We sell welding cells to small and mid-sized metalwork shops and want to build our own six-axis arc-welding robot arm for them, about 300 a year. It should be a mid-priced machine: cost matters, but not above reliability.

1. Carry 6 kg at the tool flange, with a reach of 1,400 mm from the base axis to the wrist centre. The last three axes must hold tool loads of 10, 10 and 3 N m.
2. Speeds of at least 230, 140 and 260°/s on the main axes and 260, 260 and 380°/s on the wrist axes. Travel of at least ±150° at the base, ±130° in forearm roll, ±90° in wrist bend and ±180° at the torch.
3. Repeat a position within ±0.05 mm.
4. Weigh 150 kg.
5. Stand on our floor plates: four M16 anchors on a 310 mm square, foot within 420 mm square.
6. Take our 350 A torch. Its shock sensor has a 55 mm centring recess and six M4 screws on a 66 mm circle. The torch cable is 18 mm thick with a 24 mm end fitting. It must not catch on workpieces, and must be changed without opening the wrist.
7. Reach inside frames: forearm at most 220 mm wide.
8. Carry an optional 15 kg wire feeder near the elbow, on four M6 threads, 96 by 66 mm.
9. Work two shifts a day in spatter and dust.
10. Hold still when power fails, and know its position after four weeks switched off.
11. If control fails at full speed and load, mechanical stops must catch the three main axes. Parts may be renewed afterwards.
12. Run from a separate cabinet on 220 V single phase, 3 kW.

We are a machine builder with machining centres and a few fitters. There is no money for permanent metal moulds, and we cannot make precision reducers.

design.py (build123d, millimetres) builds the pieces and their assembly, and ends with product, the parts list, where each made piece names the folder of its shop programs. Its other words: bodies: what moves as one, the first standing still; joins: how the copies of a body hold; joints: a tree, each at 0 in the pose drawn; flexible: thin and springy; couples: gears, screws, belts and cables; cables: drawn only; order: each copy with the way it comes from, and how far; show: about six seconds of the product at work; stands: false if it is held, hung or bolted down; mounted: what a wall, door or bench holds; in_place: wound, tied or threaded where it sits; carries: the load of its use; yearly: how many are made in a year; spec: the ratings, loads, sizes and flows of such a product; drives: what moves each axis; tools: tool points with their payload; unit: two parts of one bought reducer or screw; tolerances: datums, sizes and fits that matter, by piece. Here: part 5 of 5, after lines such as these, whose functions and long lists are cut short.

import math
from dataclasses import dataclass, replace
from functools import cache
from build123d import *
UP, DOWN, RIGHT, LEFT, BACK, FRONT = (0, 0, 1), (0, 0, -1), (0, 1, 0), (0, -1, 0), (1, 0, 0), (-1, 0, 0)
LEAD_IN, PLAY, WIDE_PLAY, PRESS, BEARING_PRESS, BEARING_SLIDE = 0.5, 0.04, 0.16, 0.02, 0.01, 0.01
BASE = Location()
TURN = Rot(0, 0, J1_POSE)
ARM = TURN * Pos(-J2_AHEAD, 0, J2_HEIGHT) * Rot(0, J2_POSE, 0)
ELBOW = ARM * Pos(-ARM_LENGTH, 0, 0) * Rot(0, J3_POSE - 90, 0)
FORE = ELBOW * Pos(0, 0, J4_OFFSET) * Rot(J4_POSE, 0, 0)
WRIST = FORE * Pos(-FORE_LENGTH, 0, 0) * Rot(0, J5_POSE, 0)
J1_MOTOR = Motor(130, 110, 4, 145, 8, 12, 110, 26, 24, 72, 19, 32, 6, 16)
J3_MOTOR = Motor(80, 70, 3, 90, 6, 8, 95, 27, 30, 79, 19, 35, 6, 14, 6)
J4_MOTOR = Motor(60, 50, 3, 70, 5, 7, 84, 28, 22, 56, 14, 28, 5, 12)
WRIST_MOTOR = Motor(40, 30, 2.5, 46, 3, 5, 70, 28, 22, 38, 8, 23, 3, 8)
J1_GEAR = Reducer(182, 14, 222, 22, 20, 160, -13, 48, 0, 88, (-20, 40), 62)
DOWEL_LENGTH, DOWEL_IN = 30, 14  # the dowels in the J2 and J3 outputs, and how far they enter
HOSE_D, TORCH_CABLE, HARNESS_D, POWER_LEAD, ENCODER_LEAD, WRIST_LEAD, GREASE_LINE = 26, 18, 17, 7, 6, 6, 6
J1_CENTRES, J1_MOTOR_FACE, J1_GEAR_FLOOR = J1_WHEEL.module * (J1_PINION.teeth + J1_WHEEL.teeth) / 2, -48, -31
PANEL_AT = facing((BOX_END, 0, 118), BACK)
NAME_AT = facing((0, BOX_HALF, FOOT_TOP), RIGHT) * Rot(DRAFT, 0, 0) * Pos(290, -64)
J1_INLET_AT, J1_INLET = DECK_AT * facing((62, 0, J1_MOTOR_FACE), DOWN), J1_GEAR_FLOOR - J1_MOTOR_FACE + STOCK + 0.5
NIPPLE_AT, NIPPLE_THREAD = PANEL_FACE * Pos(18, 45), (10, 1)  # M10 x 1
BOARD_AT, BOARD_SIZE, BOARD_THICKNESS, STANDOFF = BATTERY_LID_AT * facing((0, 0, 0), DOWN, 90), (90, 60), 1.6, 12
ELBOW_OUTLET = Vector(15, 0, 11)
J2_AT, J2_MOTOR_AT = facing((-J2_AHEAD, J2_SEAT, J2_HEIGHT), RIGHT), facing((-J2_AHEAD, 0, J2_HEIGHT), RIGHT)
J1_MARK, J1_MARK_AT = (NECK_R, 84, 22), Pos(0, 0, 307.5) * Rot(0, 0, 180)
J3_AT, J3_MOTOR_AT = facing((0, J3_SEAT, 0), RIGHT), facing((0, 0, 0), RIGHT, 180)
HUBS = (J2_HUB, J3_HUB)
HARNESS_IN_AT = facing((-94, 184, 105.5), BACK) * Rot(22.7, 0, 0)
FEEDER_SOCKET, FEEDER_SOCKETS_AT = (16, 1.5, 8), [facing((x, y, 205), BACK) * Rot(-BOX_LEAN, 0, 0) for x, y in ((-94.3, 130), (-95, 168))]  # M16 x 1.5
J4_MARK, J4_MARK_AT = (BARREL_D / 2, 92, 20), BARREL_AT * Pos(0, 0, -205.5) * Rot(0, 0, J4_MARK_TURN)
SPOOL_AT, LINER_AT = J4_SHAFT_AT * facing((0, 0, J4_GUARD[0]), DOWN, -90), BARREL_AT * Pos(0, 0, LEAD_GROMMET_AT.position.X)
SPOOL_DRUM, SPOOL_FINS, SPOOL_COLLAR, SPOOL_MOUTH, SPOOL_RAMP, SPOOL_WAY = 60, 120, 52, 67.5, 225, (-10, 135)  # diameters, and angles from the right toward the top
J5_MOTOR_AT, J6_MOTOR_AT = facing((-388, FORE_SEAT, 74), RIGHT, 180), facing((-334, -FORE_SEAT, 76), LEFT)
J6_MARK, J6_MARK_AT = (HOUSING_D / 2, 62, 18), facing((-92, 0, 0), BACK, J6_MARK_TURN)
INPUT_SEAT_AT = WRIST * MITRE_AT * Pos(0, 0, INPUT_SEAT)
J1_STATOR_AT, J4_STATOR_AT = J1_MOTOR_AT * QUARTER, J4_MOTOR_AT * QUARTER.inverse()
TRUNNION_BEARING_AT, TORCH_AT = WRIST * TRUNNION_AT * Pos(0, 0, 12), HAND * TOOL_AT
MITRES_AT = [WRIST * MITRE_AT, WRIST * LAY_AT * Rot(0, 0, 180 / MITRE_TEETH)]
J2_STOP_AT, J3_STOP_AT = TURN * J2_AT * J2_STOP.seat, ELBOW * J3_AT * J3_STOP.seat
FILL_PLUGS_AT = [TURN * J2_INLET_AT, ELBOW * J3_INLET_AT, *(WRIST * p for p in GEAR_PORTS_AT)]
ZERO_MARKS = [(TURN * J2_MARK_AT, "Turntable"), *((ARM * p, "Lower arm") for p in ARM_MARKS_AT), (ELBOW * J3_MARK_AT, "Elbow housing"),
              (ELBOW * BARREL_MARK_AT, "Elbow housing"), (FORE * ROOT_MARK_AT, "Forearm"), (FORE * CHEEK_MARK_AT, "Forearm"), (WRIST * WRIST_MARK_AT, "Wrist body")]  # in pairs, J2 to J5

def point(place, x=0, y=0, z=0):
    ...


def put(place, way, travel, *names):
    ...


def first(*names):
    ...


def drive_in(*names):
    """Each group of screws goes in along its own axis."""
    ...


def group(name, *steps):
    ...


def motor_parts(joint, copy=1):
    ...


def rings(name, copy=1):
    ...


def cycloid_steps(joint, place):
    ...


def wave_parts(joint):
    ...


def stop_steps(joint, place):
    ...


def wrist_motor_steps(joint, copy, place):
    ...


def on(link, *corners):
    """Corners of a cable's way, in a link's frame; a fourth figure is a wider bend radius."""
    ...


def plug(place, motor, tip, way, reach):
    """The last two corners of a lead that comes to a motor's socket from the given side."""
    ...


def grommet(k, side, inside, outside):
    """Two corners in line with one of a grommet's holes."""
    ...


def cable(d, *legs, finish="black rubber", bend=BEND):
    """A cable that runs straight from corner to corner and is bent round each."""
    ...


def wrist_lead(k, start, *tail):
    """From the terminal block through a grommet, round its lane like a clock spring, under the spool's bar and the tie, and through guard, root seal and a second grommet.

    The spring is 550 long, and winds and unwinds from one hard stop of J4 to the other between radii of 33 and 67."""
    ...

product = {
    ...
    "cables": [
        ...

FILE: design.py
        cable(GREASE_LINE, on("base", point(J1_INLET_AT, *ELBOW_OUTLET), (100, 0, 155), (145, 18, 128), (240, 18, 128), point(NIPPLE_AT, z=-65), point(NIPPLE_AT, z=-20)), finish="white plastic"),
        cable(4, on("elbow", point(FEEDER_SOCKETS_AT[0], z=-FEEDER_SOCKET[2]), (-118, 130, 202), (-118, 116, 202))),
        cable(4, on("elbow", point(FEEDER_SOCKETS_AT[1], z=-FEEDER_SOCKET[2]), (-126, 168, 203), (-124, 116, 212))),
        cable(POWER_LEAD, on("elbow", (-141, 108, 151), (-173, 108, 151), (-158, 106, 94), (-136, 34, 91), (-76, 8, 58), *grommet(1, 1, 40, 29), *plug(J3_MOTOR_AT, J3_MOTOR, J3_MOTOR.power_socket, RIGHT, 20))),
        cable(ENCODER_LEAD, on("elbow", (-141, 108, 170), (-181, 108, 170), (-168, 106, 97), (-146, 30, 89), (-92, 5, 68), *grommet(1, -1, 47, 88), *plug(J3_MOTOR_AT, J3_MOTOR, J3_MOTOR.encoder_socket, RIGHT, 24))),
        cable(POWER_LEAD, on("elbow", (-141, 97, 151), (-170, 97, 151), (-156, 92, 104), (-112, 26, 97), *grommet(0, 1, 30, 48), *plug(J4_STATOR_AT, J4_MOTOR, J4_MOTOR.power_socket, BACK, 32))),
        cable(ENCODER_LEAD, on("elbow", (-141, 97, 170), (-179, 97, 170), (-168, 92, 106), (-126, 24, 97), *grommet(0, -1, 24, 40), *plug(J4_STATOR_AT, J4_MOTOR, J4_MOTOR.encoder_socket, BACK, 32))),
        wrist_lead(0, (-138, 180.5), 60, (-282, 2, 100), *plug(J6_MOTOR_AT, WRIST_MOTOR, WRIST_MOTOR.encoder_socket, RIGHT, 20)),
        wrist_lead(1, (-132, 183), 100.5, *plug(J5_MOTOR_AT, WRIST_MOTOR, WRIST_MOTOR.power_socket, RIGHT, 20)),
        wrist_lead(2, (-125.5, 185), 100.5, (-340, -2, 100.5), *plug(J5_MOTOR_AT, WRIST_MOTOR, WRIST_MOTOR.encoder_socket, RIGHT, 20)),
        wrist_lead(3, (-118, 186.5), 67, (-296, -49, 70), (-296, -48, 106), *plug(J6_MOTOR_AT, WRIST_MOTOR, WRIST_MOTOR.power_socket, RIGHT, 24.5)),
    ],
    "order": [
        group("J1 reducer", *cycloid_steps("J1", BASE), put(BASE, DOWN, 20, "Centre gear"), *drive_in("Centre gear screw")),
        group("J1 motor", first(*motor_parts("J1")), put(BASE, UP, 35, "J1 pinion"), *drive_in("Pinion set screw")),
        group("J1 drive", first("Deck"), put(BASE, UP, 50, "Tube seal"), put(BASE, UP, 40, "@J1 reducer"), *drive_in("J1 case screw"),
              put(BASE, DOWN, 8, "Large motor O-ring-1"), put(BASE, DOWN, 40, "@J1 motor"), *drive_in("J1 motor screw"),
              put(BASE, DOWN, 12, "Grease elbow")),
        group("rear plate", first("Connector plate"), put(PANEL_AT, UP, 30, "Power connector", "Encoder socket", "Welding socket", "Grease nipple"), *drive_in("Connector screw", "Socket screw"),
              put(PANEL_AT, DOWN, 10, "Earth lug-1", "Clamp pillar"), put(PANEL_AT, DOWN, 10, "Cable clamp"), *drive_in("Earth screw", "Clamp screw")),
        group("battery", first("Battery lid"), put(BOARD_AT, UP, 10, "Standoff"), put(BOARD_AT, UP, 20, "Battery board"), *drive_in("Board screw")),
        group("drum", first("Base"), put(BASE, DOWN, 10, "Bottom plate"), *drive_in("Bottom screw"), put(NAME_AT, UP, 10, "Name plate"), *drive_in("Name plate screw")),
        {"put": ["@drum"]},
        put(BASE, UP, 270, "@J1 drive"), put(BASE, UP, 60, "Deck washer"), *drive_in("Deck screw"),
        group("slew plate", first("Slew plate"), put(BASE, DOWN, 8, "J1 output O-ring"), put(BASE, UP, 20, "Tube O-ring")),
        put(BASE, UP, 30, "@slew plate"), *drive_in("J1 output screw"),
        put(BASE, UP, 120, "Cable tube"), put(BASE, UP, 120, "Cable sleeve"), put(BASE, UP, 20, "Tube washer", "Sealing washer-1"), *drive_in("Tube screw", "J1 grease plug"),
        put(BASE, UP, 70, "Stop block"), put(BASE, UP, 150, "Stop pin"), put(BASE, UP, 70, "Stop buffer"), *drive_in("Stop screw"),
        put(BASE, UP, 30, "Turntable"), put(BASE, UP, 15, "Turntable washer"), *drive_in("Turntable screw"),
        group("J2 reducer", *cycloid_steps("J2", TURN * J2_AT)),
        put(TURN, RIGHT, 90, "@J2 reducer"), *stop_steps("J2", J2_STOP_AT),
        put(TURN, LEFT, 110, "Large motor O-ring-2", "Earth lug-2", "Lead clip"), *drive_in("Turntable earth screw", "Clip screw", "Eyebolt hole screw"),
        put(TURN, LEFT, 170, *motor_parts("J2")), *drive_in("J2 motor screw", "J2 shaft screw"),
        group("lower arm", first("Lower arm"), put(TURN, LEFT, 35, "J2 output O-ring", "J3 output O-ring", "J2 dowel", "J3 dowel", "J2 buffer", "J3 buffer"),
              *drive_in("J2 buffer screw", "J3 buffer screw")),
        put(TURN, RIGHT, 45, "@lower arm"), put(TURN, RIGHT, 80, "J2 curved washer", "Sealing washer-2"), *drive_in("J2 output screw", "J2 grease plug"),
        group("J3 reducer", *cycloid_steps("J3", ELBOW * J3_AT)),
        group("J4 reducer", first(*wave_parts("J4")), put(FORE, FRONT, 15, "J4 shaft"), *drive_in("J4 output screw", "J4 stop screw"),
              put(FORE * SPOOL_AT * Rot(0, 0, SPOOL_MOUTH), FRONT, 85, "Lead spool"),
              {"put": ["Cable tie-1"], "in_place": "tied"}),  # the wrist leads are wound on here, and their ends drawn out through the grommet's hole as the shaft goes in
        group("elbow", first("Elbow housing"), put(ELBOW, RIGHT, 90, "@J3 reducer"), *stop_steps("J3", J3_STOP_AT),
              put(ELBOW, LEFT, 50, "J3 motor O-ring"), put(ELBOW, LEFT, 100, *motor_parts("J3")), *drive_in("J3 motor screw", "J3 shaft screw"),
              {"put": ["Lead liner-1"], "in_place": "opened"}, put(ELBOW, BACK, 200, "@J4 reducer"), *drive_in("J4 case screw"), put(ELBOW, RIGHT, 20, "Lead grommet-1"),
              put(ELBOW, FRONT, 35, *rings("J4")), put(ELBOW, FRONT, 20, "J4 oil seal"),
              put(ELBOW, BACK, 30, "J4 pulley"), *drive_in("J4 pulley screw"),
              put(ELBOW, BACK, 35, "J4 motor plate"), *drive_in("J4 plate screw", "Tension screw"),
              group("J4 motor", first(*motor_parts("J4")), put(ELBOW, BACK, 25, "J4 motor pulley"), *drive_in("J4 set screw")),
              put(ELBOW, FRONT, 45, "@J4 motor"), *drive_in("J4 motor screw"),
              {"put": ["J4 belt-1"], "in_place": "wound"},  # slipped over the pulleys and tensioned by sliding the motor's plate
              put(ELBOW, BACK, 15, "Belt lid"), *drive_in("Lid screw")),
        put(ELBOW, LEFT, 40, "@elbow"), put(TURN, RIGHT, 60, "J3 curved washer", "Sealing washer-3"), *drive_in("J3 output screw", "J3 grease plug"),
        put(FORE, FRONT, 15, "Forearm"), *drive_in("Root screw"), put(FORE, FRONT, 220, "J4 sleeve"), put(FORE, FRONT, 20, "Root seal"), put(FORE, DOWN, 15, "Lead grommet-2"),
        group("lay shaft", first("Pinion shaft"), put(WRIST, BACK, 80, *rings("Pinion", 2)), put(WRIST, BACK, 75, "Bearing spacer"),
              put(WRIST, BACK, 25, *rings("Pinion", 1)), put(WRIST, BACK, 15, "Mitre gear-2"), put(MITRES_AT[1], BACK, 18, "Mitre pin-2")),
        group("ring gear", first("Ring gear"), put(WRIST, BACK, 25, *rings("Ring gear", 2)), put(WRIST, BACK, 20, "Ring spacer"), put(WRIST, BACK, 11, *rings("Ring gear", 1)),
              put(WRIST, BACK, 8, "Snap ring")),
        group("wrist", first("Wrist body"), put(WRIST, FRONT, 55, "J6 sleeve"), put(WRIST, FRONT, 115, "@lay shaft"), put(WRIST, FRONT, 45, "Keeper washer"), *drive_in("Keeper screw"),
              put(WRIST, FRONT, 55, "@ring gear"), put(WRIST, FRONT, 45, *wave_parts("J6")), *drive_in("J6 case screw", "Ring gear screw", "Wrist blanking screw")),
        put(WRIST, FRONT, 120, "@wrist"),
        put(FORE, RIGHT, 45, *wave_parts("J5")), *drive_in("J5 case screw", "J5 output screw"),
        group("input shaft", first("Input shaft"), put(WRIST, RIGHT, 40, *rings("Input", 2))),  # each bearing is pressed on by its inner ring, and its outer ring slides
        group("trunnion", first("Trunnion"), put(WRIST, LEFT, 45, "@input shaft"), put(WRIST, RIGHT, 20, *rings("Input", 1)),
              put(WRIST, RIGHT, 15, "Mitre gear-1"), put(MITRES_AT[0], BACK, 18, "Mitre pin-1")),
        put(WRIST, LEFT, 50, "@trunnion"), *drive_in("Trunnion screw"), put(WRIST, LEFT, 35, *rings("Trunnion")),
        put(FORE, LEFT, 35, "Bearing carrier"), *drive_in("Carrier screw"),
        put(INPUT_SEAT_AT, BACK, 8, "Pulley key"), put(FORE, RIGHT, 20, "J5 pulley"), put(FORE, LEFT, 20, "J6 pulley"),
        put(FORE, RIGHT, 10, "Pulley washer-1"), put(FORE, LEFT, 10, "Pulley washer-2"), *drive_in("J5 pulley screw", "J6 pulley screw"),
        *wrist_motor_steps("J5", 1, FORE * J5_MOTOR_AT),
        *wrist_motor_steps("J6", 2, FORE * J6_MOTOR_AT),
        {"put": ["J5 belt-1", "J6 belt-1"], "in_place": "wound"},  # likewise; the cables are drawn in next, before the covers close
        put(FORE, RIGHT, 20, "Right cover"), put(FORE, LEFT, 20, "Left cover"), *drive_in("Right cover screw", "Left cover screw"),
        group("tool flange", first("Tool flange"), put(TORCH_AT, DOWN, 10, "J6 oil seal")),
        put(TORCH_AT, UP, 15, "@tool flange"), *drive_in("J6 output screw"), put(TORCH_AT, UP, 15, "Tool dowel"),
        put(TORCH_AT, UP, 20, "Shock sensor", "Torch collar", "Torch holder", "Torch nut", "Torch neck"), *drive_in("Torch screw"),
        put(ELBOW, BACK, 45, "Torch coupling"), *drive_in("Coupling screw"),
        put(ELBOW, LEFT, 12, "Cable plate"), *drive_in("Cable plate screw"), put(ELBOW, LEFT, 12, "Grommet"),
        put(ELBOW, RIGHT, 20, "Terminal block", "Earth lug-3"), *drive_in("Terminal screw", "Elbow earth screw"),
        put(ELBOW, RIGHT, 40, "Junction box"), *drive_in("Junction box screw", "Box blanking screw"), put(ELBOW * HARNESS_IN_AT, UP, 15, "Harness gland-2"),
        put(ELBOW * FEEDER_SOCKETS_AT[0], UP, 12, "Feeder socket"),
        put(ARM, RIGHT, 25, "Saddle", "Saddle liner"), *drive_in("Saddle screw", "Blanking screw"),
        put(TURN, RIGHT, 15, "Gland plate"), *drive_in("Gland plate screw"), put(TURN, RIGHT, 15, "Hose gland", "Harness gland-1"),
        *(put(place, UP, 12, f"Fill plug-{k + 1}") for k, place in enumerate(FILL_PLUGS_AT)),
        put(TURN, LEFT, 100, "Motor cap"), *drive_in("Cap screw"),
        put(TURN, UP, 30, "Hood"), *drive_in("Long hood screw", "Short hood screw"),
        put(BASE, BACK, 10, "Panel gasket"), put(BASE, BACK, 120, "@rear plate"), *drive_in("Panel screw"),
        put(BASE, BACK, 10, "Battery gasket"), put(BASE, BACK, 45, "@battery"), *drive_in("Battery lid screw"),
        *(put(place, UP, 8, f"Zero mark-{k + 1}") for k, (place, _) in enumerate(ZERO_MARKS)),
        put(TURN * J1_MARK_AT, BACK, 8, "J1 zero mark"), put(ELBOW * J4_MARK_AT, BACK, 8, "J4 zero mark"), put(WRIST * J6_MARK_AT, BACK, 8, "J6 zero mark"),
    ],
    "show": [
        {"move": {"j1": -55, "j2": 35, "j3": -10, "j4": 19, "j5": -35, "j6": -78}, "seconds": 1.4},
        {"move": {"j1": -45, "j2": 18, "j3": -18, "j4": 45, "j5": -25, "j6": -120}, "seconds": 0.8},
        {"move": {"j1": 20, "j2": 18, "j3": -18, "j4": -10, "j5": -25, "j6": -20}, "seconds": 2, "steady": True},
        {"move": {"j1": 45, "j2": 55, "j3": 15, "j4": 60, "j5": 60, "j6": 110}, "seconds": 1},
        {"move": {"j1": 0, "j2": 0, "j3": 0, "j4": 0, "j5": 0, "j6": 0}, "seconds": 1.2},
    ],
    # the diamond pins' holes are reamed in a jig that sits in the reducer's seat; the deck's second set-up is probed in on the bore of its first
    "tolerances": {"Lower arm": {"features": [{"at": point(h.dowel, z=DOWEL_IN / 2), "position": 0.07} for h in HUBS]},
                   "Deck": {"datums": [[0, 110, 0], [0, J1_GEAR.pilot / 2 + PLAY, -8]], "features": [{"at": [-J1_CENTRES, 0, J1_MOTOR_FACE + 3], "d": J1_MOTOR.pilot, "position": 0.1}]}},
    "stands": False,
    "mounted": ["Base-1"],
    "carries": [{"on": ["Elbow housing-1"], "newtons": 150}],  # a wire feeder of 15 kg
    "spec": {"grams": 150000, "volts": 220, "watts": 3000},
}
